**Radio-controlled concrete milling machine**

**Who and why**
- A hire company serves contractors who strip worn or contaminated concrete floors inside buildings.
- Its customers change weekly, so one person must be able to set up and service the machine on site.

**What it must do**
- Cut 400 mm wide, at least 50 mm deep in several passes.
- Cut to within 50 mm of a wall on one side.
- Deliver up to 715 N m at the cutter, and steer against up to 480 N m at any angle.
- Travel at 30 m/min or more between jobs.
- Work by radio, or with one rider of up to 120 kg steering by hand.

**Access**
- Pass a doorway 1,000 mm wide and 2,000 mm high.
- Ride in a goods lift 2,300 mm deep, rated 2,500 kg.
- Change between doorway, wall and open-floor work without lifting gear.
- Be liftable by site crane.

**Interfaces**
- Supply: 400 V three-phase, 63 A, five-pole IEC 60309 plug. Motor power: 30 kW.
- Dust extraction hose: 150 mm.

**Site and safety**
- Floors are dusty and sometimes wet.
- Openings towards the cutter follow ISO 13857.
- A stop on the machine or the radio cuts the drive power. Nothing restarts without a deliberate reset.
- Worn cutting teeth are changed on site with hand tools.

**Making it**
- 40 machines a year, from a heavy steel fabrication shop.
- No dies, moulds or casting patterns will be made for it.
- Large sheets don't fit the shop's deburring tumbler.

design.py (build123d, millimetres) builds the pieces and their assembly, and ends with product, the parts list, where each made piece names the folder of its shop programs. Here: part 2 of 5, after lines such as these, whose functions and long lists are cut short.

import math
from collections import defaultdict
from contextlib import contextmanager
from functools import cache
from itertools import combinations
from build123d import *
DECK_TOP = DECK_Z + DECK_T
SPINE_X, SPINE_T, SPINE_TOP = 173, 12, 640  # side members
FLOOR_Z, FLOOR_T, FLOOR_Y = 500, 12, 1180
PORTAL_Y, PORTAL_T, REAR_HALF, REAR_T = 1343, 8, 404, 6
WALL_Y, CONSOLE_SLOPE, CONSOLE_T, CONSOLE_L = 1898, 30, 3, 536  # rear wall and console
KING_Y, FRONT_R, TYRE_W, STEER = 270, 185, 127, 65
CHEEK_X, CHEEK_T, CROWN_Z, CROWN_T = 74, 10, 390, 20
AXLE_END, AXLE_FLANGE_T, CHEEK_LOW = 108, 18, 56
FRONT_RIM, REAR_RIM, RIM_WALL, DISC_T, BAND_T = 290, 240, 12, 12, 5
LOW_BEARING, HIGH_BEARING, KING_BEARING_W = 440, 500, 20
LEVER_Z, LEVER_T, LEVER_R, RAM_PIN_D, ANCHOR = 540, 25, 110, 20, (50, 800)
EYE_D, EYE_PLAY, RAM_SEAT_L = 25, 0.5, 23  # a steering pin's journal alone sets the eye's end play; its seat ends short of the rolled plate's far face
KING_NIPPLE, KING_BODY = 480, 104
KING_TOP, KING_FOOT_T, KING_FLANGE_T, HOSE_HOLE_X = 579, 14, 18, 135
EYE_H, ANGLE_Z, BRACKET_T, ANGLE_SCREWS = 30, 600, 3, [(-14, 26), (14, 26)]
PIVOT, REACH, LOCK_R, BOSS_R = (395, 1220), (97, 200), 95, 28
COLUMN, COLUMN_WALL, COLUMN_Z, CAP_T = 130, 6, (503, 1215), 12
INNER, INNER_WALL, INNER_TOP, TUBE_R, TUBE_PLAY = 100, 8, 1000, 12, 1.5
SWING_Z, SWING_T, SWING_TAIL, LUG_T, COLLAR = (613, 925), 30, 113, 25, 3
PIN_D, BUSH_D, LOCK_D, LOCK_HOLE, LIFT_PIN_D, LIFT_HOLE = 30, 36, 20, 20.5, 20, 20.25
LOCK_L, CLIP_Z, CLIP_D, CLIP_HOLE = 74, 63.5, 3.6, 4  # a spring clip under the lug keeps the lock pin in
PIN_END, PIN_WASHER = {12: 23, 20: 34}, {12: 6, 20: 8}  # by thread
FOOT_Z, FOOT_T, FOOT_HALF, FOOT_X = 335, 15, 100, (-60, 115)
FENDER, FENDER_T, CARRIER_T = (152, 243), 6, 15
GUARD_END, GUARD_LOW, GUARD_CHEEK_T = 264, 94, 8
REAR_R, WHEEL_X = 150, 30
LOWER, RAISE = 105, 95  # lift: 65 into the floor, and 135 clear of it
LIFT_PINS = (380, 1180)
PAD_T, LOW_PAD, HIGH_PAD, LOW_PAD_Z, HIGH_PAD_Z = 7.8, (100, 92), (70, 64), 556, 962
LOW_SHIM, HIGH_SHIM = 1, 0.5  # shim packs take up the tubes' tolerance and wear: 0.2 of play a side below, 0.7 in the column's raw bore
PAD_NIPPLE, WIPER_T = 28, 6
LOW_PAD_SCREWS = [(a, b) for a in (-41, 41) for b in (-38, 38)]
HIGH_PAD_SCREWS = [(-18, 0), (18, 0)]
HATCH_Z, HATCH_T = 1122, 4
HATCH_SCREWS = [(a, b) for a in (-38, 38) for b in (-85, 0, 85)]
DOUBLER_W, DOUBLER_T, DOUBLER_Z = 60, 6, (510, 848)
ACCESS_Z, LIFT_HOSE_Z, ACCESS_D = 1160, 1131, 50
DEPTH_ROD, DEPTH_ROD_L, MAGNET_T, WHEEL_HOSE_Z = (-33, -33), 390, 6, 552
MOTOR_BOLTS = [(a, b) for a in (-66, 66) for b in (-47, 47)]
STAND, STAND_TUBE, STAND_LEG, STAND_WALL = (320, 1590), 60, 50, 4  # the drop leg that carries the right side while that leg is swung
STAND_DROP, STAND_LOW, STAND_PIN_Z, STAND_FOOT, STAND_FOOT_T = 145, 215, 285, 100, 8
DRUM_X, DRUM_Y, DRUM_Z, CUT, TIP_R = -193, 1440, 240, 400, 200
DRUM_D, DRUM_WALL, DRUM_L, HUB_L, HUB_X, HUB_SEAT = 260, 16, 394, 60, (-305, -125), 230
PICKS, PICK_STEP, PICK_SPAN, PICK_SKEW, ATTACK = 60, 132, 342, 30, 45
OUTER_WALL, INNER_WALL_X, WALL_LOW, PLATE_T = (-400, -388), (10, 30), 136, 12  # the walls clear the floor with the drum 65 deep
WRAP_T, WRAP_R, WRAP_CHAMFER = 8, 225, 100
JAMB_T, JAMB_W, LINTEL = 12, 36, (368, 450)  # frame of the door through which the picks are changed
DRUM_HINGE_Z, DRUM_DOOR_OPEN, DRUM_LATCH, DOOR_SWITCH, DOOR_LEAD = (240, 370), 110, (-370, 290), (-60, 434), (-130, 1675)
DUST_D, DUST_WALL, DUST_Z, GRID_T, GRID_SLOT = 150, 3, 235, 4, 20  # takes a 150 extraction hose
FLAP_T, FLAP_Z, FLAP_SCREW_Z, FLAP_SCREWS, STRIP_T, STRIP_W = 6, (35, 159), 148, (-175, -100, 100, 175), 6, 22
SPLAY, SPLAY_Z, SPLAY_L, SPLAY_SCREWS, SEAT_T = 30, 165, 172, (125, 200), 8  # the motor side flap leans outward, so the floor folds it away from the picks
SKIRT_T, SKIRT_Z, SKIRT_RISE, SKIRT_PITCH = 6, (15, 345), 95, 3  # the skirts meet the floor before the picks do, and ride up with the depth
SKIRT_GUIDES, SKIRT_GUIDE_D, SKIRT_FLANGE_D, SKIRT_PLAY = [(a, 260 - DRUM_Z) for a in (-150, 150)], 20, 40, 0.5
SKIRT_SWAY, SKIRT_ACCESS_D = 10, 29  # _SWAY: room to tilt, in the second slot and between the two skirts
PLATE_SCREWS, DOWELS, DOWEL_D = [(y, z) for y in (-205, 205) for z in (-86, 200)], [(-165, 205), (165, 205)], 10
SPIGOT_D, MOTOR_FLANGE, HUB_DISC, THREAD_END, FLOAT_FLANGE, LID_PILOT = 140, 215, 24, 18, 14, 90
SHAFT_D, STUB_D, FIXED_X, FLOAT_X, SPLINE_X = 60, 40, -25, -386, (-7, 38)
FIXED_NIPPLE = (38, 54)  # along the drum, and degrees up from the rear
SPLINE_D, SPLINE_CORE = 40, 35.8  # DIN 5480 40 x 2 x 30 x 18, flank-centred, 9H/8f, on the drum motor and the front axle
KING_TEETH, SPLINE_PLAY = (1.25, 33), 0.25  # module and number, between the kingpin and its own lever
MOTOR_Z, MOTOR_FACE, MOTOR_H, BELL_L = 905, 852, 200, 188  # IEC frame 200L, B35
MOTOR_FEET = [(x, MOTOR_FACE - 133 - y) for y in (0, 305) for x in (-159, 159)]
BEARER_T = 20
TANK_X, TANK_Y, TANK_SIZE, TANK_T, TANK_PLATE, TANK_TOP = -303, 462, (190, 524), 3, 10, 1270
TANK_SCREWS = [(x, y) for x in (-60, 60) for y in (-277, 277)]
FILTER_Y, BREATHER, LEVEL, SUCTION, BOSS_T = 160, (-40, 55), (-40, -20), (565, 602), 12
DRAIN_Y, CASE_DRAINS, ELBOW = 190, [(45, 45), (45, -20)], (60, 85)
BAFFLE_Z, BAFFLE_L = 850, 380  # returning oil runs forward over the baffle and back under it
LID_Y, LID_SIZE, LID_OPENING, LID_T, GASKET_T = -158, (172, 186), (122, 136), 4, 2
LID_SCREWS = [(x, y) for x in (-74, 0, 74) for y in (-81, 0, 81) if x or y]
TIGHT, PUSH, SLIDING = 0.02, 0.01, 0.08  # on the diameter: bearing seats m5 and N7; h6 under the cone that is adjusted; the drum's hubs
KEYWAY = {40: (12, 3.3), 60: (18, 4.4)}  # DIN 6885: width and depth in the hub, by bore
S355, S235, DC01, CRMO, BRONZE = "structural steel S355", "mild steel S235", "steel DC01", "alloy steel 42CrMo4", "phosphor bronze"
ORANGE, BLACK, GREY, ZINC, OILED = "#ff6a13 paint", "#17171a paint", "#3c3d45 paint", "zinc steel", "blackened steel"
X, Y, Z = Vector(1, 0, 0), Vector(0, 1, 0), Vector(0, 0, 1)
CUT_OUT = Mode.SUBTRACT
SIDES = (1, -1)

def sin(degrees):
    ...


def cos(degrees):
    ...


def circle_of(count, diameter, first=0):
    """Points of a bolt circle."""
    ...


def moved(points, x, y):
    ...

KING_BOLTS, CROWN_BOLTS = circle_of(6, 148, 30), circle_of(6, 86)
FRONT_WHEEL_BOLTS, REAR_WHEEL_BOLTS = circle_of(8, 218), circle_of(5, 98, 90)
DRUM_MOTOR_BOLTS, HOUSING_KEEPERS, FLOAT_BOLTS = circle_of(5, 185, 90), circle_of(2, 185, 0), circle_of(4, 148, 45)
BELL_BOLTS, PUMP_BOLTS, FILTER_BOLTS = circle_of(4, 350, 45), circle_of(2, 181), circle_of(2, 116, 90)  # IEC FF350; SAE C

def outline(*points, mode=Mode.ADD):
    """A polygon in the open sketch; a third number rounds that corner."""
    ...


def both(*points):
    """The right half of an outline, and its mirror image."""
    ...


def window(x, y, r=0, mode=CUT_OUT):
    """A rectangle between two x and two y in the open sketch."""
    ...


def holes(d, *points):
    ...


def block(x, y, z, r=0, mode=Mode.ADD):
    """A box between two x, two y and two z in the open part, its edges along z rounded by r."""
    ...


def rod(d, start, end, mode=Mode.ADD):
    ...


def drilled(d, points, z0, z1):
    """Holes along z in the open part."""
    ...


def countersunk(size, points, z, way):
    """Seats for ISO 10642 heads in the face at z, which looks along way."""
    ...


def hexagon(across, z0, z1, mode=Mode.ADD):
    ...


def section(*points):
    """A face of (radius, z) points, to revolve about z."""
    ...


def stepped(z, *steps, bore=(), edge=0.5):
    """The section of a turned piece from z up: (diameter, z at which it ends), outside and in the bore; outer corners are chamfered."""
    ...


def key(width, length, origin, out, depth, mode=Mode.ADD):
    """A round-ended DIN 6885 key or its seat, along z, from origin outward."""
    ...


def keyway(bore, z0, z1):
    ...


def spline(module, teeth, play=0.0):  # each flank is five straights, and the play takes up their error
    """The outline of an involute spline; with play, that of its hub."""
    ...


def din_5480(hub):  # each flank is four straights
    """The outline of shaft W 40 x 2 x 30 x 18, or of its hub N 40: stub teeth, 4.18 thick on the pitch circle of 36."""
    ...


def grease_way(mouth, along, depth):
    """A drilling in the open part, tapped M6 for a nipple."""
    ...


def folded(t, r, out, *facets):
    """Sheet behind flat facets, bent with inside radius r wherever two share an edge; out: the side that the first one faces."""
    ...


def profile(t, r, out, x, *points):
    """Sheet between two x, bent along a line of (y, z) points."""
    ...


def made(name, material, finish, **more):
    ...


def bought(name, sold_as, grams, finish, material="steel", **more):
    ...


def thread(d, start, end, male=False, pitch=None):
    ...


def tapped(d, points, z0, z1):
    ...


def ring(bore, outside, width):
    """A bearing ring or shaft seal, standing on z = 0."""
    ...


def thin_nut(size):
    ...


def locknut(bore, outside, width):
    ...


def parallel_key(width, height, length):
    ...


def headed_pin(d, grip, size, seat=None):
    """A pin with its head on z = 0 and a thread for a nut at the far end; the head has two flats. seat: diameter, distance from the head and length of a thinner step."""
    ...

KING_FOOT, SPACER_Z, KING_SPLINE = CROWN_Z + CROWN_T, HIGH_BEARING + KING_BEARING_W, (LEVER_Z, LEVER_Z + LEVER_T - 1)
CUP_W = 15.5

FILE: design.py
@made("Kingpin housing", S355, BLACK)
def make_kingpin_housing():  # seats for bearings 32010 and 32009
    top = HIGH_BEARING + CUP_W + 2
    with BuildPart() as part:
        revolve(stepped(DECK_TOP - 4, (120, DECK_TOP), (176, DECK_TOP + KING_FLANGE_T), (KING_BODY, top),
                        bore=[(80 - TIGHT, LOW_BEARING + KING_BEARING_W), (69, HIGH_BEARING), (75 - TIGHT, top)]), Axis.Z)
        drilled(13.5, KING_BOLTS, DECK_TOP, DECK_TOP + KING_FLANGE_T)
        grease_way((0, -KING_BODY / 2, KING_NIPPLE), Y, 22)
    return part.part


def taper_ring(*corners):  # the rollers are drawn as one with the cone
    with BuildPart() as part:
        revolve(section(*corners), Axis.Z)
    return part.part


@bought("Lower cone", "tapered roller bearing 32010 X", 240, "steel")
def make_lower_cone():
    return taper_ring((25, 0), (33, 0), (33, KING_BEARING_W - CUP_W), (30, KING_BEARING_W), (25, KING_BEARING_W))


@bought("Lower cup", "tapered roller bearing 32010 X", 130, "steel")
def make_lower_cup():
    return taper_ring((33.05, 0), (40, 0), (40, CUP_W), (30.05, CUP_W))


@bought("Upper cone", "tapered roller bearing 32009 X", 220, "steel")
def make_upper_cone():
    return taper_ring((22.5, 0), (27.5, 0), (30.5, CUP_W), (30.5, KING_BEARING_W), (22.5, KING_BEARING_W))


@bought("Upper cup", "tapered roller bearing 32009 X", 120, "steel")
def make_upper_cup():
    return taper_ring((27.55, 0), (37.5, 0), (37.5, CUP_W), (30.55, CUP_W))


@bought("Kingpin seal", "shaft seal 62 x 80 x 8", 25, "black rubber", "rubber NBR")
def make_kingpin_seal():
    return ring(62, 80, 8)


@bought("Kingpin felt", "felt ring 61 x 75 x 2", 1, "grey felt", "felt")
def make_kingpin_felt():
    return ring(61, 75 - TIGHT, 2)


@made("Kingpin spacer", S355, OILED)
def make_kingpin_spacer():  # carries the nut's preload over the hob's run-out
    return ring(45.2, 58, LEVER_Z - SPACER_Z)


@bought("Kingpin nut", "locknut KMK 7 with locking insert", 70, "steel", threads=[thread(35, (0, 0, 0), (0, 0, 9), pitch=1.5)])
def make_kingpin_nut():
    return locknut(35, 52, 9)


@made("Steering lever", S355, BLACK)
def make_steering_lever():
    with BuildPart() as part:
        with BuildSketch():
            outline((-42, -44, 38), (LEVER_R + 28, -27, 24), (LEVER_R + 28, 27, 24), (-42, 44, 38))
            add(spline(*KING_TEETH, SPLINE_PLAY), mode=CUT_OUT)
            holes(RAM_PIN_D, (LEVER_R, 0))
        extrude(amount=LEVER_T)
    return part.part


def steering_length(angle):
    return math.dist(ANCHOR, (LEVER_R * cos(angle), KING_Y + LEVER_R * sin(angle)))


RAM = "hydraulic steering cylinder 40/22, stroke 199, 160 bar"  # its stroke ends the steering, before the arm gets too short
RAM_L, RAM_IN, RAM_OUT = (steering_length(a) for a in (0, STEER, -STEER))
RAM_PORTS = (70, 80 + RAM_OUT - RAM_IN)


@bought("Steering barrel", RAM, 3100, BLACK)
def make_steering_barrel():
    end = RAM_PORTS[1]
    with BuildPart() as part:
        revolve(stepped(14, (26, 38), (50, end + 32), bore=[(0, 50), (40, end), (22.1, end + 32)]), Axis.Z)
        rod(40, (-EYE_H / 2, 0, 0), (EYE_H / 2, 0, 0))
        rod(EYE_D + 0.05, (-EYE_H, 0, 0), (EYE_H, 0, 0), CUT_OUT)
        for z in RAM_PORTS:
            rod(24, (0, -21, z), (0, -34, z))
    return part.part


@bought("Steering rod", RAM, 1900, "chrome")
def make_steering_rod():
    piston = 50 + RAM_L - RAM_IN
    with BuildPart() as part:
        revolve(stepped(piston, (39.9, piston + 30), (22, RAM_L - 13)), Axis.Z)
        rod(40, (-EYE_H / 2, 0, RAM_L), (EYE_H / 2, 0, RAM_L))
        rod(EYE_D + 0.05, (-EYE_H, 0, RAM_L), (EYE_H, 0, RAM_L), CUT_OUT)
    return part.part


RAM_JOURNAL = EYE_H + EYE_PLAY
RAM_GRIP = RAM_JOURNAL + LEVER_T


@made("Steering pin", CRMO, OILED, threads=[thread(12, (0, 0, -RAM_JOURNAL - RAM_SEAT_L - 3.5), (0, 0, -RAM_GRIP - PIN_END[12]), True)])
def make_steering_pin():  # the nut draws its journal's shoulder onto the anchor or lever
    return headed_pin(EYE_D, RAM_GRIP, 12, seat=(RAM_PIN_D, RAM_JOURNAL, RAM_SEAT_L))


SENSOR_SCREWS = [(0, -16), (0, 16)]


@made("Sensor bracket", S235, ZINC)
def make_sensor_bracket():
    with BuildPart() as part:
        add(folded(BRACKET_T, 3, -Z, [(-SPINE_X, -25, 0), (16, -25, 0), (16, 25, 0), (-SPINE_X, 25, 0)], [(-SPINE_X, y, z) for y, z in both((25, 0), (25, 38))]))
        drilled(4.5, SENSOR_SCREWS, 0, BRACKET_T)
        for y, z in ANGLE_SCREWS:
            rod(6.6, (-SPINE_X, y, z), (BRACKET_T - SPINE_X, y, z), CUT_OUT)
    return part.part


@bought("Angle sensor", "magnetic angle sensor 5 V, 360 degrees", 40, "black plastic", "PA6-GF30", threads=tapped(4, SENSOR_SCREWS, 0, -10))
def make_angle_sensor():
    with BuildPart() as part:
        block((-15, 15), (-22, 22), (0, -16), 12)
        drilled(4, SENSOR_SCREWS, 0, -10)
    return part.part


HUB_MOTOR = "hydraulic hub motor 250 cm3, turning case, splined axle, spring-applied brake with release port"


@bought("Hub motor axle", HUB_MOTOR, 7000, "steel", threads=[thread(16, (0, 0, s * AXLE_END), (0, 0, s * (AXLE_END - 18)), pitch=1.5) for s in SIDES])
def make_hub_motor_axle():
    shoulder = CHEEK_X - 0.2
    with BuildPart() as part:
        revolve(stepped(-AXLE_END, (35, -shoulder), (56, -40), (130, 40), (56, shoulder), (35, AXLE_END)), Axis.Z)
        for s in SIDES:
            extrude(Plane.XY.offset(s * shoulder) * din_5480(False), s * (AXLE_END - shoulder))
            drilled(16, [(0, 0)], s * AXLE_END, s * (AXLE_END - 18))
    return part.part


@bought("Hub motor case", HUB_MOTOR, 13000, BLACK, threads=tapped(10, FRONT_WHEEL_BOLTS, 0, -16))
def make_hub_motor_case():
    with BuildPart() as part:
        revolve(stepped(-60, (190, -16), (242, 0), (190, 60), bore=[(56.1, -40.1), (130.1, 40.1), (56.1, 60)], edge=1.5), Axis.Z)
        drilled(10, FRONT_WHEEL_BOLTS, 0, -16)
    return part.part


BRAKE_TAIL = 35  # degrees from upright


def banjo(*tails):
    with BuildPart() as part:
        revolve(stepped(-14, (16, 0), (44, 14), edge=1), Axis.Z)
        for d, angle in tails:
            rod(d, *((r * sin(angle), r * cos(angle), 7) for r in (15, 40)))
    return part.part


@bought("Banjo", "banjo fitting M16 x 1.5, 24 degree cone", 120, BLACK, threads=[thread(16, (0, 0, 0), (0, 0, -14), True, 1.5)])
def make_banjo():
    return banjo((12, 0))


@bought("Twin banjo", "two-passage banjo M16 x 1.5 for a work line and the brake release", 140, BLACK, threads=[thread(16, (0, 0, 0), (0, 0, -14), True, 1.5)])
def make_twin_banjo():
    return banjo((12, 0), (8, BRAKE_TAIL))


def rim(diameter):
    with BuildPart() as part:
        revolve(stepped(-TYRE_W / 2, (diameter, TYRE_W / 2), bore=[(diameter - 2 * RIM_WALL, TYRE_W / 2)], edge=1), Axis.Z)
    return part.part


def wheel_disc(diameter, pilot, hole, bolts):
    with BuildPart() as part:
        with BuildSketch():
            Circle(diameter / 2 - RIM_WALL - 0.2)
            holes(pilot + 0.4, (0, 0))
            holes(hole, *bolts)
        extrude(amount=DISC_T)
    return part.part


def band(bore):  # sold 0.5 tight on its rim and drawn 0.09 tight
    with BuildPart() as part:
        revolve(stepped(-TYRE_W / 2, (bore + 2 * BAND_T, TYRE_W / 2), bore=[(bore - 0.09, TYRE_W / 2)]), Axis.Z)
    return part.part


def tyre(radius, bore):
    with BuildPart() as part:
        with BuildSketch(Plane.XZ):
            outline((bore / 2 + BAND_T, -TYRE_W / 2), (radius, 5 - TYRE_W / 2, 17), (radius, TYRE_W / 2 - 5, 17), (bore / 2 + BAND_T, TYRE_W / 2))
        revolve(axis=Axis.Z)
    return part.part


@made("Front rim", S355, BLACK)
def make_front_rim():
    return rim(FRONT_RIM)


@made("Front disc", S355, BLACK)
def make_front_disc():
    return wheel_disc(FRONT_RIM, 190, 11, FRONT_WHEEL_BOLTS)


FRONT_TYRE = "press-on polyurethane tyre 370 x 127 x 290 on a steel band, 92 Shore A"


@bought("Front band", FRONT_TYRE, 4600, BLACK)
def make_front_band():
    return band(FRONT_RIM)


@bought("Front tyre", FRONT_TYRE, 5400, "#1b1b1e rubber", "TPU")
def make_front_tyre():
    return tyre(FRONT_R, FRONT_RIM)


# ---------------------------------------------------------------- rear legs; both take the same pieces
FACES = {"outer": X, "inner": -X, "front": -Y, "rear": Y}


def face_plane(out, distance, z):
    """An upright face of a leg; its y is up."""
    return Plane(out * distance + Z * z, Z.cross(out), out)


def square_tube(size, wall, z0, z1, r=TUBE_R):
    block((-size / 2, size / 2), (-size / 2, size / 2), (z0, z1), r)
    block((wall - size / 2, size / 2 - wall), (wall - size / 2, size / 2 - wall), (z0, z1), r - wall, CUT_OUT)


@made("Column", S355, BLACK)
def make_column():  # seamless, so no bead stands in the upper pads' way
    with BuildPart() as part:
        square_tube(COLUMN, COLUMN_WALL, *COLUMN_Z)
        for name, out in FACES.items():
            with BuildSketch(face_plane(out, COLUMN / 2, 0)):
                with Locations(*moved(LOW_PAD_SCREWS, 0, LOW_PAD_Z)):
                    Circle(4.5)
                with Locations((0, LOW_PAD_Z + PAD_NIPPLE)):
                    Circle(3)
                if name == "outer":
                    with Locations(*moved(HATCH_SCREWS, 0, HATCH_Z)):
                        Circle(3)
                if name != "inner":
                    with Locations((0, ACCESS_Z if name == "outer" else LIFT_HOSE_Z)):
                        Circle(ACCESS_D / 2)
                if name in ("front", "rear"):
                    with Locations((0, LIFT_PINS[1])):
                        Circle(LIFT_HOLE / 2)
            extrude(amount=-COLUMN_WALL, mode=CUT_OUT)
    return part.part


@made("Column cap", S355, BLACK)
def make_column_cap():
    with BuildPart() as part:
        with BuildSketch():
            RectangleRounded(COLUMN - 2, COLUMN - 2, TUBE_R - 1)
            holes(16, DEPTH_ROD)
        extrude(amount=CAP_T)
    return part.part


@made("Column doubler", S355, BLACK)
def make_column_doubler():
    with BuildPart() as part:
        with BuildSketch():
            window((-DOUBLER_W / 2, DOUBLER_W / 2), DOUBLER_Z, 8, Mode.ADD)
            holes(16, (0, LOW_PAD_Z + PAD_NIPPLE))
        extrude(amount=DOUBLER_T)
    return part.part


@made("Swing plate", S355, BLACK)
def make_swing_plate():
    (x, y), half, stop = (-r for r in REACH), COLUMN / 2 + 0.1, REAR_HALF - PIVOT[0] - REACH[0]
    step, edge, back = PORTAL_Y - PIVOT[1] + y - 5, COLUMN / 2 + 21, COLUMN / 2 + 14
    with BuildPart() as part:
        with BuildSketch():
            outline((x - BOSS_R, y - 30, 26), (x + 17, y - 30, 15), (edge, -edge, 30), (edge, -44), (SWING_TAIL, -44, 6), (SWING_TAIL, 44, 6), (edge, 44), (edge, back, 30),
                    (-edge, back, 26), (-edge, -56), (stop, -62), (stop, step), (x - BOSS_R, step, 20))
            window((-half, half + TUBE_PLAY), (-half - TUBE_PLAY, half), TUBE_R)  # two faces locate the column; the fillets bridge the other two
            window((0, half + DOUBLER_T + TUBE_PLAY), (-DOUBLER_W / 2 - 2, DOUBLER_W / 2 + 2))
            holes(PIN_D, (x, y))
            holes(LOCK_HOLE, (x, y + LOCK_R))
        extrude(amount=SWING_T)
    return part.part


@made("Pivot bush", BRONZE, "bronze")
def make_pivot_bush():
    with BuildPart() as part:
        revolve(stepped(-LUG_T + 1, (BUSH_D + 0.05, 0), (50, COLLAR), bore=[(PIN_D + 0.05, COLLAR)]), Axis.Z)
        rod(4, (0, 0, -LUG_T / 2), (BUSH_D, 0, -LUG_T / 2), CUT_OUT)
    return part.part


PIVOT_GRIP = SWING_Z[1] + SWING_T - SWING_Z[0]


@made("Pivot pin", CRMO, OILED, threads=[thread(20, (0, 0, -PIVOT_GRIP - 5), (0, 0, -PIVOT_GRIP - PIN_END[20]), True)])
def make_pivot_pin():
    return headed_pin(PIN_D, PIVOT_GRIP, 20)


@bought("Pivot washer", "heavy washer DIN 7349 M20", 72, ZINC)
def make_pivot_washer():
    return ring(21, 44, PIN_WASHER[20])


@bought("Pin washer", "heavy washer DIN 7349 M12", 26, ZINC)
def make_pin_washer():
    return ring(13, 30, PIN_WASHER[12])


@made("Lock pin", CRMO, ZINC)
def make_lock_pin():
    with BuildPart() as part:
        revolve(stepped(-LOCK_L, (LOCK_D, 0), (34, 8), (20, 30), (34, 40), edge=2), Axis.Z)
        rod(CLIP_HOLE, (-LOCK_D, 0, -CLIP_Z), (LOCK_D, 0, -CLIP_Z), CUT_OUT)
    return part.part


@bought("Spring clip", "spring clip DIN 11024 size 4, wire 3.6, for pins of 20", 15, ZINC, "spring steel", flexible=True)
def make_spring_clip():
    apex, waist = (LOCK_D / 2 + CLIP_D / 2 - 0.2) / cos(45), 5
    with BuildPart() as part:
        with BuildLine():
            FilletPolyline((-22, 0), (42, 0), (42, -20), (27, -20), (apex - waist, -waist), (0, -apex), (waist - apex, -waist), (-21, -14), radius=5)
        with BuildSketch(Plane.YZ.offset(-22)):
            Circle(CLIP_D / 2)
        sweep()
    return part.part


@made("Stand socket", S355, ORANGE)
def make_stand_socket():
    with BuildPart() as part:
        square_tube(STAND_TUBE, STAND_WALL, STAND_LOW, FLOOR_Z, 2 * STAND_WALL)
        rod(LOCK_HOLE, (0, -STAND_TUBE, STAND_PIN_Z), (0, STAND_TUBE, STAND_PIN_Z), CUT_OUT)
    return part.part


@made("Stand leg", S355, ZINC)
def make_stand_leg():  # carries 5 kN
    with BuildPart() as part:
        square_tube(STAND_LEG, STAND_WALL, STAND_DROP + STAND_FOOT_T, FLOOR_Z, 2 * STAND_WALL)
        for z in (STAND_PIN_Z, STAND_PIN_Z + STAND_DROP):
            rod(LOCK_HOLE, (0, -STAND_LEG, z), (0, STAND_LEG, z), CUT_OUT)
    return part.part


@made("Stand foot", S355, ZINC)
def make_stand_foot():
    with BuildPart() as part:
        with BuildSketch():
            RectangleRounded(STAND_FOOT, STAND_FOOT, 15)
            holes(12, (0, 0))
        extrude(amount=STAND_FOOT_T)
    return part.part


@made("Inner tube", S355, OILED)
def make_inner_tube():
    with BuildPart() as part:
        square_tube(INNER, INNER_WALL, FOOT_Z + FOOT_T, INNER_TOP)
        for out in FACES.values():
            with BuildSketch(face_plane(out, INNER / 2, HIGH_PAD_Z)), Locations(*HIGH_PAD_SCREWS):
                Circle(3)
            extrude(amount=-INNER_WALL, mode=CUT_OUT)
        rod(LIFT_HOLE, (-INNER, 0, LIFT_PINS[0]), (INNER, 0, LIFT_PINS[0]), CUT_OUT)
    return part.part


def pad_blank(size, t, hole, screws, greased=False):
    with BuildPart() as part:
        with BuildSketch():
            Rectangle(*size)
            holes(hole, *screws)
            if greased:
                holes(7, (0, PAD_NIPPLE))
        extrude(amount=t)
    return part.part


@made("Lower pad", BRONZE, "bronze")
def make_lower_pad():
    return pad_blank(LOW_PAD, PAD_T, 8, LOW_PAD_SCREWS, True)


@made("Upper pad", BRONZE, "bronze")
def make_upper_pad():
    with BuildPart() as part:
        add(pad_blank(HIGH_PAD, PAD_T, 6.6, HIGH_PAD_SCREWS))
        countersunk(6.4, HIGH_PAD_SCREWS, PAD_T, 1)
    return part.part


@made("Lower shim", "stainless steel 304", "stainless steel")
def make_lower_shim():  # a pack of leaves, drawn as one
    return pad_blank(LOW_PAD, LOW_SHIM, 9, LOW_PAD_SCREWS, True)


@made("Upper shim", "stainless steel 304", "stainless steel")
def make_upper_shim():  # a pack of leaves, drawn as one
    return pad_blank(HIGH_PAD, HIGH_SHIM, 7, HIGH_PAD_SCREWS)


@made("Leg wiper", "rubber NBR", "black rubber")
def make_leg_wiper():  # two of these close the column's mouth
    bore, tube = COLUMN / 2 - COLUMN_WALL, INNER / 2 - 0.2
    with BuildPart() as part:
        with BuildSketch():
            outline(*both((bore, 0), (bore, bore, TUBE_R - COLUMN_WALL)))
            outline(*both((tube, -1), (tube, tube, TUBE_R)), mode=CUT_OUT)
        extrude(amount=WIPER_T)
    return part.part


@made("Column hatch", S235, BLACK)
def make_column_hatch():
    with BuildPart() as part:
        with BuildSketch():
            RectangleRounded(100, 194, 8)
            holes(7, *HATCH_SCREWS)
        extrude(amount=HATCH_T)
    return part.part


@made("Magnet bracket", S235, BLACK)
def make_magnet_bracket():
    with BuildPart() as part:
        with BuildSketch():
            outline((-48, -21), (-27, -21), (-21, -27), (-21, -48), (-48, -48, 10))
            holes(16.1, DEPTH_ROD)
        extrude(amount=MAGNET_T)
    return part.part


DEPTH = "magnetostrictive depth sensor 24 V, stroke 275, 0.1 mm"


@bought("Depth sensor", DEPTH, 330, "stainless steel", threads=[thread(16, (0, 0, 0), (0, 0, -CAP_T), True, 1.5)])
def make_depth_sensor():  # its dead tip stays below the magnet
    with BuildPart() as part:
        revolve(stepped(-DEPTH_ROD_L, (8, -CAP_T), (16, 0)), Axis.Z)
        hexagon(27, 0, 22)
    return part.part


@bought("Depth magnet", "position ring magnet 16 x 9.5 x 6 in a non-magnetic sleeve", 6, "black plastic", "ferrite")
def make_depth_magnet():
    return ring(9.5, 16, 6)


LIFT = "hydraulic lift cylinder 50/30, stroke 200, 160 bar, with load-holding valve"
PISTON_Z, PISTON_H = 955, 40


@bought("Lift barrel", LIFT, 5200, BLACK)
def make_lift_barrel():
    z, half, low = LIFT_PINS[1], COLUMN / 2 - COLUMN_WALL - 1, PISTON_Z - RAISE
    with BuildPart() as part:
        revolve(stepped(low - 35, (60, z - 24), (34, z - 14), bore=[(30.1, low), (50, PISTON_Z + PISTON_H + LOWER), (0, z - 14)]), Axis.Z)
        rod(42, (0, -half, z), (0, half, z))
        rod(LIFT_PIN_D + 0.1, (0, -half, z), (0, half, z), CUT_OUT)
        block((-20, 20), (-54, -20), (LIFT_HOSE_Z - 15, LIFT_HOSE_Z + 20), 3)
    return part.part


@bought("Lift rod", LIFT, 4100, "chrome")
def make_lift_rod():
    z, half = LIFT_PINS[0], INNER / 2 - INNER_WALL - 1
    with BuildPart() as part:
        revolve(stepped(z + 12, (30, PISTON_Z), (49.9, PISTON_Z + PISTON_H)), Axis.Z)
        rod(40, (-half, 0, z), (half, 0, z))
        rod(LIFT_PIN_D + 0.1, (-half, 0, z), (half, 0, z), CUT_OUT)
    return part.part


@made("Upper lift pin", CRMO, OILED, threads=[thread(12, (0, 0, -COLUMN - 3.5), (0, 0, -COLUMN - PIN_END[12]), True)])
def make_upper_lift_pin():
    return headed_pin(LIFT_PIN_D, COLUMN, 12)


@made("Lower lift pin", CRMO, OILED, threads=[thread(12, (0, 0, -INNER - 3.5), (0, 0, -INNER - PIN_END[12]), True)])
def make_lower_lift_pin():
    return headed_pin(LIFT_PIN_D, INNER, 12)


@made("Foot plate", S355, BLACK)
def make_foot_plate():
    with BuildPart() as part:
        with BuildSketch():
            window(FOOT_X, (-FOOT_HALF, FOOT_HALF), 3, Mode.ADD)
            holes(20, (0, 0))  # drain
            for s in SIDES:
                window((-24, 58), (s * 65, s * 87), 10)  # hose way
        extrude(amount=FOOT_T)
    return part.part


@made("Motor carrier", S355, BLACK)
def make_motor_carrier():
    with BuildPart() as part:
        with BuildSketch():
            outline(*both((FOOT_HALF, FOOT_Z), FENDER, (FOOT_HALF + 4, GUARD_LOW - 8, 10)))
            holes(100.4, (0, REAR_R))
            holes(12, *moved(MOTOR_BOLTS, 0, REAR_R))
            for s in SIDES:
                window((s * 40, s * 87), (258, 322), 14)  # hose way
        extrude(amount=CARRIER_T)
    return part.part


FENDER_L = math.dist(FENDER, (FOOT_HALF, FOOT_Z))


@made("Fender", S355, BLACK)
def make_fender():
    with BuildPart() as part:
        with BuildSketch():
            outline((FOOT_X[0], 0), (FOOT_X[1] - CARRIER_T, 0), (FOOT_X[1] - CARRIER_T, FENDER_L), (FOOT_X[0], FENDER_L, 10))
        extrude(amount=FENDER_T)
    return part.part


@made("Guard cheek", S355, BLACK)
def make_guard_cheek():
    root = FOOT_X[1]
    with BuildPart() as part:
        with BuildSketch():
            with BuildLine():
                Polyline((GUARD_END, 214), (GUARD_END, GUARD_LOW), (root, GUARD_LOW), (root, FOOT_Z))
                ThreePointArc((root, FOOT_Z), (207, 297), (GUARD_END, 214))
            make_face()
            outline((132, 262, 10), (146, 286, 10), (172, 286, 10), (228, 190, 10), (218, 160, 10), (190, 160, 10), mode=CUT_OUT)
        extrude(amount=GUARD_CHEEK_T)
    return part.part


@made("Guard floor", S355, BLACK)
def make_guard_floor():
    half = FOOT_HALF - GUARD_CHEEK_T
    with BuildPart() as part:
        with BuildSketch():
            window((FOOT_X[1], GUARD_END), (-half, half), mode=Mode.ADD)
            holes(20, (GUARD_END - 30, 0))  # drain
        extrude(amount=FENDER_T)
    return part.part


WHEEL_MOTOR = "orbital wheel motor 315 cm3, drained through check valves, spring-applied brake with release port"
CARRIER_X, WHEEL_FLANGE_T = FOOT_X[1] - CARRIER_T, 16


@bought("Wheel motor", WHEEL_MOTOR, 13500, "#56575c paint")
def make_wheel_motor():
    with BuildPart() as part:
        revolve(stepped(30, (116, CARRIER_X), (100, FOOT_X[1] + 4), (96, 246), bore=[(45.1, 49.9), (70.1, 80.1), (0, 246)], edge=2), Axis.Z)
        block((-82, 82), (-62, 62), (CARRIER_X - WHEEL_FLANGE_T, CARRIER_X), 15)
        drilled(13.5, MOTOR_BOLTS, CARRIER_X - WHEEL_FLANGE_T, CARRIER_X)
    return part.part

@bought("Wheel motor hub", WHEEL_MOTOR, 3500, "steel", threads=tapped(12, REAR_WHEEL_BOLTS, DISC_T, 28))
def make_wheel_motor_hub():
    with BuildPart() as part:
        revolve(stepped(2, (60, DISC_T), (126, 28), (45, 50), (70, 80)), Axis.Z)
        drilled(12, REAR_WHEEL_BOLTS, DISC_T, 28)
    return part.part


@made("Rear rim", S355, BLACK)
def make_rear_rim():
    return rim(REAR_RIM)


@made("Rear disc", S355, BLACK)
def make_rear_disc():
    return wheel_disc(REAR_RIM, 60, 13.5, REAR_WHEEL_BOLTS)


REAR_TYRE = "press-on polyurethane tyre 300 x 127 x 240 on a steel band, 92 Shore A"


@bought("Rear band", REAR_TYRE, 3800, BLACK)
def make_rear_band():
    return band(REAR_RIM)


@bought("Rear tyre", REAR_TYRE, 3200, "#1b1b1e rubber", "TPU")
def make_rear_tyre():
    return tyre(REAR_R, REAR_RIM)


@bought("Leg switch", "inductive proximity switch M12, 24 V, flush, range 4", 30, "nickel", "brass", threads=[thread(12, (0, 0, 0), (0, 0, -40), True, 1)])
def make_leg_switch():
    with BuildPart() as part:
        revolve(stepped(-45, (12, 0)), Axis.Z)
    return part.part


@bought("Leg switch nut", "thin nut M12 x 1", 4, "nickel", "brass", threads=[thread(12, (0, 0, 0), (0, 0, 5), pitch=1)])
def make_leg_switch_nut():
    return thin_nut(12)


WALL_Z = (WALL_LOW - DRUM_Z, FLOOR_Z - DRUM_Z)
FLAP_HOLES = [(DRUM_X + x, FLAP_SCREW_Z) for x in FLAP_SCREWS]
WRAP_X = (OUTER_WALL[1], INNER_WALL_X[0])
PLATE_X, DRUM_DOOR_Y = OUTER_WALL[0] - PLATE_T, DRUM_Y + WRAP_R


@made("Inner drum wall", S355, ORANGE)
def make_inner_drum_wall():
    with BuildPart() as part:
        with BuildSketch():
            outline(*both((WRAP_R, WALL_Z[0]), (WRAP_R, WALL_Z[1])))
            holes(SPIGOT_D, (0, 0))
            holes(12, *DRUM_MOTOR_BOLTS)
            holes(8, *HOUSING_KEEPERS)
        extrude(amount=INNER_WALL_X[1] - INNER_WALL_X[0])
    return part.part


@made("Outer drum wall", S355, ORANGE)
def make_outer_drum_wall():
    with BuildPart() as part:
        with BuildSketch():
            outline(*both((WRAP_R, WALL_Z[0]), (WRAP_R, WALL_Z[1])))
            holes(2 * TIP_R + 12, (0, 0))
            holes(12, *PLATE_SCREWS)
            holes(DOWEL_D, *DOWELS)
        extrude(amount=OUTER_WALL[1] - OUTER_WALL[0])
    return part.part


@made("Drum wrapper", S235, ORANGE)
def make_drum_wrapper():
    knee = WRAP_R - WRAP_CHAMFER
    with BuildPart() as part:
        add(profile(WRAP_T, 12, -Y, [x - DRUM_X for x in WRAP_X], (-WRAP_R, WALL_Z[0]), (-WRAP_R, knee), (-knee, WRAP_R), (knee, WRAP_R), (WRAP_R - JAMB_T, knee + JAMB_T)))
        for x, z in SKIRT_GUIDES:
            rod(8, (x, -WRAP_R, z), (x, 0, z), CUT_OUT)
    return part.part


@made("Drum door frame", S355, ORANGE)
def make_drum_door_frame():
    (left, right), jamb = WRAP_X, WRAP_X[0] + JAMB_W
    with BuildPart() as part:
        with BuildSketch():
            outline((left, WALL_LOW), (jamb, WALL_LOW), (jamb, LINTEL[0], 20), (right, LINTEL[0]), (right, LINTEL[1]), (left, LINTEL[1]))
            holes(10, DRUM_LATCH)
            holes(12, DOOR_SWITCH)
        extrude(amount=JAMB_T)
    return part.part


@made("Drum door", S235, ORANGE)
def make_drum_door():
    with BuildPart() as part:
        with BuildSketch():
            (left, right), top = (OUTER_WALL[0], INNER_WALL_X[1]), LINTEL[1]
            outline((left, WALL_LOW, 5), (right, WALL_LOW, 5), (right, top, 5), (left + 70, top, 20), (left, top - 40, 20))
            holes(DUST_D - 2 * DUST_WALL, (DRUM_X, DUST_Z))
            holes(12, DRUM_LATCH)
            holes(6, *FLAP_HOLES)
        extrude(amount=WRAP_T)
    return part.part


DRUM_HINGE, HINGE_OFF = "weld-on lift-off hinge 100 x 20 with a stop", 11
DRUM_HINGE_AXIS = (INNER_WALL_X[1] + HINGE_OFF, DRUM_DOOR_Y + WRAP_T / 2)


@bought("Door hinge pin", DRUM_HINGE, 190, ORANGE)
def make_door_hinge_pin():
    with BuildPart() as part:
        revolve(stepped(-50, (20, 0), (12, 35), edge=1), Axis.Z)
        block((-HINGE_OFF, -3), (-14, -4.5), (-48, -2))
        with Locations(Rot(0, 0, -DRUM_DOOR_OPEN) * Pos(-12, WRAP_T / 2 + 4, -25)):
            Box(20, 8, 46)
    return part.part


@bought("Door hinge socket", DRUM_HINGE, 100, ORANGE)
def make_door_hinge_socket():
    with BuildPart() as part:
        revolve(stepped(0, (20, 50), bore=[(12.1, 37), (0, 50)], edge=1), Axis.Z)
        block((-HINGE_OFF, -7), (-WRAP_T / 2, WRAP_T / 2), (2, 48))
    return part.part


@bought("Door switch", "fail-safe inductive switch M12, 24 V, two channels", 35, "nickel", "brass", threads=[thread(12, (0, 0, 0), (0, 0, -40), True, 1)])
def make_door_switch():
    with BuildPart() as part:
        revolve(stepped(-45, (12, 0)), Axis.Z)
    return part.part


@made("Dust port", S235, ORANGE)
def make_dust_port():
    length = WALL_Y - DRUM_DOOR_Y - WRAP_T
    with BuildPart() as part:
        revolve(stepped(0, (DUST_D, length), bore=[(DUST_D - 2 * DUST_WALL, length)], edge=0), Axis.Z)
    return part.part


@made("Port grid", S235, ORANGE)
def make_port_grid():  # 240 from the picks; ISO 13857 asks 120 behind slots of 20
    with BuildPart() as part:
        with BuildSketch():
            Circle(DUST_D / 2 - DUST_WALL - 0.2)
            for k in range(-2, 3):
                with Locations((0, k * (GRID_SLOT + GRID_T))):
                    SlotOverall((132, 122, 80)[abs(k)], GRID_SLOT, mode=CUT_OUT)
        extrude(amount=GRID_T)
    return part.part


@made("Bearing plate", S355, BLACK)
def make_bearing_plate():
    with BuildPart() as part:
        with BuildSketch():
            window((-WRAP_R, WRAP_R), (WALL_Z[0] - 4, WRAP_R), 10, Mode.ADD)
            holes(LID_PILOT, (0, 0))
            holes(DOWEL_D + 0.05, *DOWELS)
            holes(8, *SKIRT_GUIDES)
        extrude(amount=PLATE_T)
        for size, hole, points in ((12, 13.5, PLATE_SCREWS), (10, 11, FLOAT_BOLTS)):
            drilled(hole, points, 0, PLATE_T)
            countersunk(size, points, 0, -1)
    return part.part


SKIRT_LOW, SKIRT_TOP = (z - DRUM_Z for z in SKIRT_Z)
SKIRT_GAP = SKIRT_T + 2 * SKIRT_PLAY


def skirt_slots():
    """One guide runs in each, so either end of the skirt rises alone and its sole follows the floor. Their ends stop the skirt."""
    (first, top), (second, _) = SKIRT_GUIDES
    width, length, middle = SKIRT_GUIDE_D + 2 * SKIRT_PLAY, SKIRT_RISE + SKIRT_GUIDE_D, top - SKIRT_RISE / 2
    with BuildSketch(mode=Mode.PRIVATE) as slots:
        with Locations((first, middle)):
            SlotOverall(length, width, rotation=90)
        with Locations((second - SKIRT_SWAY / 2, middle)):
            RectangleRounded(width + SKIRT_SWAY, length, width / 2)
    return slots.sketch


@made("Side skirt", S355, BLACK)
def make_side_skirt():  # its sole slopes as the frame pitches in the cut
    toe = SKIRT_SWAY - WRAP_R
    heel = SKIRT_LOW + (WRAP_R - toe) * math.tan(math.radians(SKIRT_PITCH))
    y, z = PLATE_SCREWS[0]
    with BuildPart() as part:
        with BuildSketch():
            outline((toe, SKIRT_LOW, 12), (WRAP_R, heel, 25), (WRAP_R, SKIRT_TOP, 12), (toe, SKIRT_TOP, 12))
            add(skirt_slots(), mode=CUT_OUT)
            holes(SKIRT_ACCESS_D, (0, 0), *PLATE_SCREWS[::2])  # to the nipple and the lower screws
            window((toe, y), (z - SKIRT_ACCESS_D / 2, z + SKIRT_ACCESS_D / 2))
        extrude(amount=SKIRT_T)
    return part.part


@made("Front skirt", S235, BLACK)
def make_front_skirt():  # its foot is turned up like a ski
    back, apex, nose = -WRAP_R - SKIRT_PLAY, SKIRT_LOW - 19, 42
    with BuildPart() as part:
        add(profile(SKIRT_T, 8, Y, (PLATE_X - SKIRT_GAP - DRUM_X, 125 - DRUM_X), (back, SKIRT_TOP), (back, apex), (back - nose, apex + nose)))
        with BuildSketch(Plane.XZ.offset(-back)):
            add(skirt_slots())
        extrude(amount=SKIRT_T, mode=CUT_OUT)
    return part.part


@made("Skirt guide", S355, ZINC)
def make_skirt_guide():
    with BuildPart() as part:
        revolve(stepped(0, (SKIRT_GUIDE_D, SKIRT_GAP), (SKIRT_FLANGE_D, SKIRT_GAP + 4)), Axis.Z)
        drilled(9, [(0, 0)], 0, SKIRT_GAP + 4)
        countersunk(8, [(0, 0)], SKIRT_GAP + 4, 1)
    return part.part


@made("Dust flap", "rubber NR", "black rubber")
def make_dust_flap():  # narrower than the cut, in which it trails
    with BuildPart() as part:
        with BuildSketch():
            window((DRUM_X - CUT / 2 + 2, DRUM_X + CUT / 2 - 2), FLAP_Z, 2, Mode.ADD)
            holes(7, *FLAP_HOLES)
        extrude(amount=FLAP_T)
    return part.part


SPLAYED = Plane((INNER_WALL_X[1], DRUM_Y, SPLAY_Z), Y, (cos(SPLAY), 0, sin(SPLAY))).location
SPLAY_HOLES = [(s * y, -STRIP_W / 2) for s in SIDES for y in SPLAY_SCREWS]


@made("Motor side flap", "rubber NR", "black rubber")
def make_motor_side_flap():
    with BuildPart() as part:
        with BuildSketch():
            outline(*both((45, -48, 30), (92, 0), (WRAP_R, 0, 2), (WRAP_R, -SPLAY_L, 2)))
            holes(7, *SPLAY_HOLES)
        extrude(amount=FLAP_T)
    return part.part


def flap_strip(hole, screws, t=STRIP_T):
    z = screws[0][1]
    with BuildPart() as part:
        with BuildSketch():
            window((screws[0][0] - 18, screws[-1][0] + 18), (z - STRIP_W / 2, z + STRIP_W / 2), 4, Mode.ADD)
            holes(hole, *screws)
        extrude(amount=t)
    return part.part


@made("Flap strip", S235, ZINC)
def make_flap_strip():
    return flap_strip(7, FLAP_HOLES)


@made("Short strip", S235, ZINC)
def make_short_strip():
    return flap_strip(7, SPLAY_HOLES[:2])


@made("Tapped strip", S235, ORANGE)
def make_tapped_strip():
    return flap_strip(6, SPLAY_HOLES[:2], SEAT_T)


HUB_SHOULDERS = (HUB_X[0] + HUB_DISC - DRUM_X, HUB_X[1] + HUB_L - HUB_DISC - DRUM_X)


@made("Drum tube", S355, BLACK)
def make_drum_tube():  # the hubs sit in bored seats, against shoulders
    with BuildPart() as part:
        revolve(stepped(-DRUM_L / 2, (DRUM_D, DRUM_L / 2), bore=[(HUB_SEAT, HUB_SHOULDERS[0]), (DRUM_D - 2 * DRUM_WALL, HUB_SHOULDERS[1]), (HUB_SEAT, DRUM_L / 2)], edge=0), Axis.Z)
    return part.part


DRUM_KEY, STUB_KEY = (KEYWAY[SHAFT_D][0], 50, 7), (KEYWAY[STUB_D][0], 36, 5)


@made("Drum hub", S355, BLACK)
def make_drum_hub():
    with BuildPart() as part:
        revolve(stepped(0, (HUB_SEAT - 0.1, HUB_DISC), (110, HUB_L), bore=[(SHAFT_D, HUB_L)], edge=0.5), Axis.Z)
        keyway(SHAFT_D, 0, HUB_L)
    return part.part


PICK_L, HOLDER_L = 42, 46
PICK_MID = math.sqrt(TIP_R ** 2 + (PICK_L + HOLDER_L / 2) ** 2 - 2 * TIP_R * (PICK_L + HOLDER_L / 2) * cos(ATTACK))
PICK_LEAD = math.degrees(math.asin((PICK_L + HOLDER_L / 2) * sin(ATTACK) / PICK_MID))
PICK_WAY = Vector(0, sin(PICK_LEAD + ATTACK), cos(PICK_LEAD + ATTACK))
PICK_SEAT = Plane(Vector(0, sin(PICK_LEAD), cos(PICK_LEAD)) * TIP_R - PICK_WAY * PICK_L, X, PICK_WAY)


def pick_holder(skew):
    """Stands on top of a drum along x, turned by skew so that an edge pick reaches past the tube."""
    seat = Plane(Rot(0, 0, skew) * PICK_SEAT.location)
    mouth, tail = seat.origin, seat.origin - seat.z_dir * HOLDER_L
    with BuildPart() as part:
        with BuildSketch(Plane(Rot(0, 0, skew) * Plane.YZ.location)):
            outline((-16, 115), (34, 115), (26, 155), (-12, 138))
        extrude(amount=14, both=True)
        rod(36, mouth, tail)
        rod(20, mouth, tail - seat.z_dir * 20, CUT_OUT)  # takes a 20 shank
        rod(DRUM_D, (-60, 0, 0), (60, 0, 0), CUT_OUT)
    return part.part


@bought("Pick holder", "weld-on pick holder, 20 bore", 400, BLACK)
def make_pick_holder():
    return pick_holder(0)


@bought("Left edge holder", "weld-on edge pick holder, left, 20 bore", 400, BLACK)
def make_left_edge_holder():
    return pick_holder(PICK_SKEW)


@bought("Right edge holder", "weld-on edge pick holder, right, 20 bore", 400, BLACK)
def make_right_edge_holder():
    return pick_holder(-PICK_SKEW)


@bought("Pick", "carbide-tipped milling pick with spring sleeve, 20 shank", 210, "steel")
def make_pick():
    with BuildPart() as part:
        revolve(section((0, -38), (8.5, -38), (10, -36), (10, 0), (16, 0), (16, 5), (11, 9), (8, 30), (5.5, 31), (5, 36), (0.6, PICK_L), (0, PICK_L)), Axis.Z)
    return part.part


COLLAR_X = HUB_X[1] + HUB_L
FIXED_W, FLOAT_W = 28, 25
SLEEVE_X = (FLOAT_X - 1, HUB_X[0] - 28)  # the sleeve slides on the shaft's stub, with 8 free at each end
STUB_KEY_X, FIXED_LAND, SPLINE_FLOOR = FLOAT_X + 26, (FIXED_X - 20, FIXED_X), SPLINE_X[0] - 9


@made("Drum shaft", CRMO, OILED, threads=[thread(55, (0, 0, HUB_X[0] - 20), (0, 0, HUB_X[0] - 3), True, 2), thread(60, (0, 0, FIXED_X + FIXED_W + 3), (0, 0, THREAD_END), True, 2)])
def make_drum_shaft():  # seat for bearing 22212; its hub DIN 5480 N 40 x 2 x 30 x 18 takes the motor's shaft
    with BuildPart() as part:
        revolve(stepped(FLOAT_X, (STUB_D - 0.04, HUB_X[0] - 20), (55, HUB_X[0] - 3), (52, HUB_X[0] + 1), (SHAFT_D - SLIDING, COLLAR_X), (75, FIXED_LAND[0]),
                        (70, FIXED_X), (SHAFT_D + TIGHT, FIXED_X + FIXED_W - 1), (57, FIXED_X + FIXED_W + 3), (60, THREAD_END), (56, SPLINE_X[1])), Axis.Z)
        drilled(SPLINE_CORE, [(0, 0)], SPLINE_FLOOR, SPLINE_X[1])
        extrude(Plane.XY.offset(SPLINE_X[0] - 2) * din_5480(True), SPLINE_X[1] - SPLINE_X[0] + 2, mode=CUT_OUT)
        for (width, length, depth), d, x in ((STUB_KEY, STUB_D, STUB_KEY_X), *((DRUM_KEY, SHAFT_D, x + HUB_L / 2) for x in HUB_X)):
            key(width, length, (d / 2 - depth, 0, x), X, 10, CUT_OUT)
    return part.part


@bought("Drum key", "key DIN 6885 A 18 x 11 x 50", 70, "steel")
def make_drum_key():
    return parallel_key(DRUM_KEY[0], 11, DRUM_KEY[1])


@bought("Stub key", "key DIN 6885 A 12 x 8 x 36", 25, "steel")
def make_stub_key():
    return parallel_key(STUB_KEY[0], 8, STUB_KEY[1])


SLEEVE_LAND = (FLOAT_X + FLOAT_W, SLEEVE_X[1] - 11)


@made("Bearing sleeve", CRMO, OILED)
def make_bearing_sleeve():  # seat for bearing 22211, seal land and labyrinth ring; it comes off with the bearing plate
    with BuildPart() as part:
        revolve(stepped(SLEEVE_X[0], (55 + TIGHT, SLEEVE_LAND[0]), (65, SLEEVE_LAND[1]), (104.5, SLEEVE_X[1]), bore=[(STUB_D, SLEEVE_X[1])]), Axis.Z)
        keyway(STUB_D, *SLEEVE_X)
    return part.part


@bought("Drum nut", "locknut KMK 11 with locking insert", 210, "steel", threads=[thread(55, (0, 0, 0), (0, 0, 14), pitch=2)])
def make_drum_nut():
    return locknut(55, 75, 14)


@bought("Bearing nut", "locknut KMK 12 with locking insert", 220, "steel", threads=[thread(60, (0, 0, 0), (0, 0, 14), pitch=2)])
def make_bearing_nut():
    return locknut(60, 80, 14)


MOTOR_X = INNER_WALL_X[1] + 20
FIXED_WAY = Vector(cos(FIXED_NIPPLE[1]), sin(FIXED_NIPPLE[1]), 0)
FIXED_MOUTH = FIXED_WAY * MOTOR_FLANGE / 2 + Z * FIXED_NIPPLE[0]


# Grease passes through each drum bearing, lifts the seal's lip and purges the labyrinth in front of it.
@made("Fixed bearing housing", S355, BLACK)
def make_fixed_bearing_housing():  # seat H7 for bearing 22212; its nose runs 1.5 from the hub and 0.5 from the shaft's collar
    wall = INNER_WALL_X[1]
    with BuildPart() as part:
        revolve(stepped(COLLAR_X + 1.5, (SPIGOT_D - 0.05, wall), (MOTOR_FLANGE, MOTOR_X), bore=[(76, FIXED_X - 17), (90, FIXED_X - 7), (98, FIXED_X), (110, MOTOR_X)]), Axis.Z)
        drilled(13.5, DRUM_MOTOR_BOLTS, wall, MOTOR_X)
        drilled(9, HOUSING_KEEPERS, wall, MOTOR_X)
        countersunk(8.4, HOUSING_KEEPERS, MOTOR_X, 1)
        grease_way(FIXED_MOUTH, -FIXED_WAY, 56)
    return part.part


SPACER_L = MOTOR_X - 8 - FIXED_X - FIXED_W


@made("Bearing spacer", S355, OILED)
def make_bearing_spacer():  # grease runs round its step and in through the cross hole
    with BuildPart() as part:
        revolve(stepped(0, (109.8, SPACER_L - 12), (105, SPACER_L), bore=[(98, SPACER_L)]), Axis.Z)
        rod(5, (0, 0, SPACER_L - 6), (60, 0, SPACER_L - 6), CUT_OUT)
    return part.part


LID_X = (PLATE_X, OUTER_WALL[0] + 6)


@made("Floating bearing housing", S355, BLACK)
def make_floating_bearing_housing():  # seat H7 for bearing 22211
    face, end = OUTER_WALL[0], FLOAT_X + FLOAT_W
    with BuildPart() as part:
        revolve(stepped(face, (172, face + FLOAT_FLANGE), (124, SLEEVE_X[1]), bore=[(100, end), (86, end + 4), (90, SLEEVE_LAND[1] - 1), (106, SLEEVE_X[1])]), Axis.Z)
        drilled(10, FLOAT_BOLTS, face, face + FLOAT_FLANGE)
    return part.part


@made("Bearing lid", S355, OILED)
def make_bearing_lid():  # shuts the housing and centres it in the bearing plate
    with BuildPart() as part:
        revolve(stepped(LID_X[0], (LID_PILOT - 0.05, OUTER_WALL[0]), (99.95, LID_X[1])), Axis.Z)
        drilled(20, [(0, 0)], LID_X[0], LID_X[0] + 4)
        drilled(6, [(0, 0)], *LID_X)
    return part.part


@made("Floating spacer", S355, OILED)
def make_floating_spacer():
    length = FLOAT_X - LID_X[1]
    with BuildPart() as part:
        revolve(stepped(0, (99.8, length), bore=[(88, length)]), Axis.Z)
    return part.part


def barrel_ring(seat, raceway, width):  # the rollers are drawn as one with the inner ring
    rim = math.sqrt(raceway ** 2 - width ** 2) / 2
    with BuildPart() as part:
        with BuildSketch(Plane.XZ):
            with BuildLine():
                Polyline((rim, 0), (seat / 2, 0), (seat / 2, width), (rim, width))
                ThreePointArc((rim, width), (raceway / 2, width / 2), (rim, 0))
            make_face()
        revolve(axis=Axis.Z)
    return part.part


@bought("Fixed inner ring", "spherical roller bearing 22212 E", 600, "steel")
def make_fixed_inner_ring():
    return barrel_ring(SHAFT_D, 92, FIXED_W)


@bought("Fixed outer ring", "spherical roller bearing 22212 E", 550, "steel")
def make_fixed_outer_ring():
    return barrel_ring(110, 92.1, FIXED_W)


@bought("Floating inner ring", "spherical roller bearing 22211 E", 420, "steel")
def make_floating_inner_ring():
    return barrel_ring(55, 84, FLOAT_W)


@bought("Floating outer ring", "spherical roller bearing 22211 E", 390, "steel")
def make_floating_outer_ring():
    return barrel_ring(100, 84.1, FLOAT_W)


@bought("Fixed seal", "shaft seal 70 x 90 x 10 with dust lip", 35, "black rubber", "rubber NBR")
def make_fixed_seal():
    return ring(70, 90, 10)


@bought("Floating seal", "shaft seal 65 x 90 x 10 with dust lip", 38, "black rubber", "rubber NBR")
def make_floating_seal():
    return ring(65, 90, 10)


DRUM_MOTOR = "radial piston motor 200 cm3, 250 bar, shaft DIN 5480 W 40 x 2 x 30 x 18"


@bought("Drum motor", DRUM_MOTOR, 26000, "#2c2d31 paint", "cast iron")
def make_drum_motor():
    with BuildPart() as part:
        revolve(stepped(-8, (109.95, 0), (MOTOR_FLANGE, 18), (150, 120), (120, 210), bore=[(60.1, 59.9), (90.1, 100.1), (0, 210)], edge=1.5), Axis.Z)
        for x, y in circle_of(5, 2, 54):
            rod(66, (60 * x, 60 * y, 75), (120 * x, 120 * y, 75))
        block((-45, 45), (0, 70), (130, 208), 6)  # two ports and the case drain
        drilled(13.5, DRUM_MOTOR_BOLTS, 0, 18)
    return part.part


@bought("Drum motor shaft", DRUM_MOTOR, 4000, "steel")
def make_drum_motor_shaft():
    with BuildPart() as part:
        revolve(stepped(-12, (35, -8), (60, 60), (90, 100)), Axis.Z)
        extrude(Plane.XY.offset(SPLINE_X[0] - MOTOR_X) * din_5480(False), SPLINE_X[1] - SPLINE_X[0] + 1)
    return part.part


MOTOR = "induction motor 30 kW 400 V 55 A, 1470 rpm, IEC 200L B35"


@bought("Motor", MOTOR, 172000, "#3d4a57 paint", "cast iron", threads=tapped(16, BELL_BOLTS, 0, -20))
def make_motor():
    with BuildPart() as part:
        revolve(stepped(-657, (380, -520), (330, -20), (400, 0), (300, 5), bore=[(0, -460.1), (200.1, -119.9), (60.1, 5)], edge=3), Axis.Z)
        with BuildSketch(Plane.XY.offset(-520)), PolarLocations(178, 23, 165, 220):
            Rectangle(36, 6)
        extrude(amount=440)
        for s in SIDES:
            block((s * 110, s * 194), (MOTOR_H - 25, MOTOR_H), (-475, -95))
            block((s * 95, s * 130), (90, MOTOR_H), (-475, -95))
        block((-100, 100), (-285, -150), (-290, -70), 12)
        for x, y in MOTOR_FEET:
            rod(18.5, (x, MOTOR_H - 25, y - MOTOR_FACE), (x, MOTOR_H, y - MOTOR_FACE), CUT_OUT)
        drilled(16, BELL_BOLTS, 0, -20)
    return part.part


@bought("Motor rotor", MOTOR, 60000, "steel")
def make_motor_rotor():
    with BuildPart() as part:
        revolve(stepped(-460, (200, -120), (60, 0), (55, 110)), Axis.Z)
        block((20, 31.5), (-8, 8), (20, 105))
    return part.part


MOUNT_H = MOTOR_Z - MOTOR_H - SPINE_TOP - BEARER_T


@bought("Motor mount", "rubber buffer mount 75 x 45, studs M16", 520, "black rubber",
        threads=[thread(16, (0, 0, 0), (0, 0, -BEARER_T), True), thread(16, (0, 0, MOUNT_H), (0, 0, MOUNT_H + 46), True)])
def make_motor_mount():
    with BuildPart() as part:
        revolve(stepped(-BEARER_T, (16, 0), (75, MOUNT_H), (16, MOUNT_H + 46), edge=1), Axis.Z)
    return part.part


@bought("Bell housing", "bell housing IEC 400 to SAE C", 6800, "aluminium", "aluminium", threads=tapped(16, PUMP_BOLTS, BELL_L, BELL_L - 22))
def make_bell_housing():
    with BuildPart() as part:
        revolve(section((150.05, 0), (200, 0), (200, 20), (152, 20), (112, BELL_L), (63.55, BELL_L), (63.55, BELL_L - 22), (106, BELL_L - 22), (141, 14), (141, 6), (150.05, 6)), Axis.Z)
        drilled(17.5, BELL_BOLTS, 0, 20)
        drilled(16, PUMP_BOLTS, BELL_L, BELL_L - 22)
    return part.part


HUB_W, JAW_L, COUPLING_Z = 40, 22, 110
PUMP_SHAFT, PUMP_KEY, PUMP_TIP = 31.75, 7.94, 56  # SAE J744 shaft 32-1


def coupling_hub(bore, key_w, key_to):
    with BuildPart() as part:
        revolve(stepped(-HUB_W, (95, 0), bore=[(bore, 0)]), Axis.Z)
        with BuildSketch(), PolarLocations(39, 4):
            Rectangle(14, 16)
        extrude(amount=JAW_L - 2)
        block((0, key_to), (-key_w / 2, key_w / 2), (-HUB_W, 0), mode=CUT_OUT)
    return part.part


@bought("Motor hub", "jaw coupling hub size 42, bore 55", 1500, "steel")
def make_motor_hub():
    return coupling_hub(54.98, 16, 31.7)


@bought("Pump hub", "jaw coupling hub size 42, bore 1 1/4 inch, keyway 5/16", 1900, "steel")
def make_pump_hub():
    return coupling_hub(PUMP_SHAFT - 0.02, PUMP_KEY, 19.6)


@bought("Spider", "coupling spider size 42, 98 Shore A", 70, "#c0281e plastic", "TPU")
def make_spider():
    with BuildPart() as part:
        with BuildSketch():
            Circle(47)
            holes(46, (0, 0))
            with PolarLocations(42, 8):
                Rectangle(20.2, 16.1, mode=CUT_OUT)
        extrude(amount=JAW_L)
    return part.part


PUMP = "load-sensing piston pump 63 cm3 with torque limiter, and gear pump 8 cm3 behind it, 280 bar, SAE C"
PUMP_TOP, PUMP_LOW, GEAR_TOP = 90, 80, 45


@bought("Pumps", PUMP, 27000, "#2c2d31 paint", "cast iron")
def make_pumps():
    with BuildPart() as part:
        rod(127, (0, 0, -12.7), (0, 0, 0))
        block((-108, 108), (-74, 74), (0, 18), 60)
        block((-75, 75), (-PUMP_TOP, PUMP_LOW), (18, 208), 20)
        block((-115, -75), (-60, 10), (90, 200), 6)  # the regulator
        block((-GEAR_TOP, GEAR_TOP), (-GEAR_TOP, 55), (208, 296), 14)
        revolve(stepped(-12.7, (PUMP_SHAFT + 0.1, 19.9), (60.1, 100.1), edge=0), Axis.Z, mode=CUT_OUT)
        drilled(17.5, PUMP_BOLTS, 0, 18)
    return part.part


@bought("Pump shaft", PUMP, 2400, "steel")
def make_pump_shaft():
    with BuildPart() as part:
        revolve(stepped(-PUMP_TIP, (PUMP_SHAFT, 20), (60, 100)), Axis.Z)
        block((12, 19.4), (-PUMP_KEY / 2, PUMP_KEY / 2), (1 - PUMP_TIP, HUB_W - PUMP_TIP))
    return part.part


def tank_wall(port):
    x, y = (size / 2 for size in TANK_SIZE)
    wall = lambda a, b: [(*a, DECK_TOP + TANK_PLATE), (*b, DECK_TOP + TANK_PLATE), (*b, TANK_TOP), (*a, TANK_TOP)]
    with BuildPart() as part:
        add(folded(TANK_T, 3, X, wall((x, TANK_T - y), (x, y)), wall((x, y), (-x, y))))
        if port:
            rod(70.2, (x, SUCTION[0] - TANK_Y, SUCTION[1]), (x - TANK_T, SUCTION[0] - TANK_Y, SUCTION[1]), CUT_OUT)
    return part.part


@made("Tank inner wall", S235, BLACK)
def make_tank_inner_wall():
    return tank_wall(True)


@made("Tank outer wall", S235, BLACK)
def make_tank_outer_wall():
    return tank_wall(False)


@made("Tank bottom", S235, BLACK)
def make_tank_bottom():
    with BuildPart() as part:
        with BuildSketch():
            RectangleRounded(TANK_SIZE[0] + 6, TANK_SIZE[1] + 58, 8)
            holes(11, *TANK_SCREWS)
            holes(16, (0, DRAIN_Y))
        extrude(amount=TANK_PLATE)
    return part.part


@made("Tank top", S235, BLACK)
def make_tank_top():
    with BuildPart() as part:
        with BuildSketch():
            RectangleRounded(TANK_SIZE[0] + 6, TANK_SIZE[1] + 6, 3)
            holes(82, (0, FILTER_Y))
            holes(8, *moved(FILTER_BOLTS, 0, FILTER_Y))
            holes(20, BREATHER, LEVEL)
            holes(16, *CASE_DRAINS)
            with Locations((0, LID_Y)):
                RectangleRounded(*LID_OPENING, 15, mode=CUT_OUT)
            holes(6, *moved(LID_SCREWS, 0, LID_Y))
        extrude(amount=TANK_PLATE)
    return part.part


@made("Tank baffle", S235, "steel")
def make_tank_baffle():  # stands bare in the oil
    x, y = (size / 2 - TANK_T - 0.1 for size in TANK_SIZE)
    with BuildPart() as part:
        with BuildSketch():
            window((-x, x), (y - BAFFLE_L, y), 4, Mode.ADD)
            holes(8, (-60, y - 15), (60, y - 15))  # vents
        extrude(amount=TANK_T)
    return part.part


def tank_lid(t, opening=None):
    with BuildPart() as part:
        with BuildSketch():
            RectangleRounded(*LID_SIZE, 12)
            holes(7, *LID_SCREWS)
            if opening:
                RectangleRounded(*opening, 15, mode=CUT_OUT)
        extrude(amount=t)
    return part.part


@made("Tank lid", S235, BLACK)
def make_tank_lid():  # the tank is washed out through here, after welding and at each oil change
    return tank_lid(LID_T)


@made("Tank gasket", "rubber NBR", "black rubber")
def make_tank_gasket():  # drawn unsqueezed
    return tank_lid(GASKET_T, LID_OPENING)
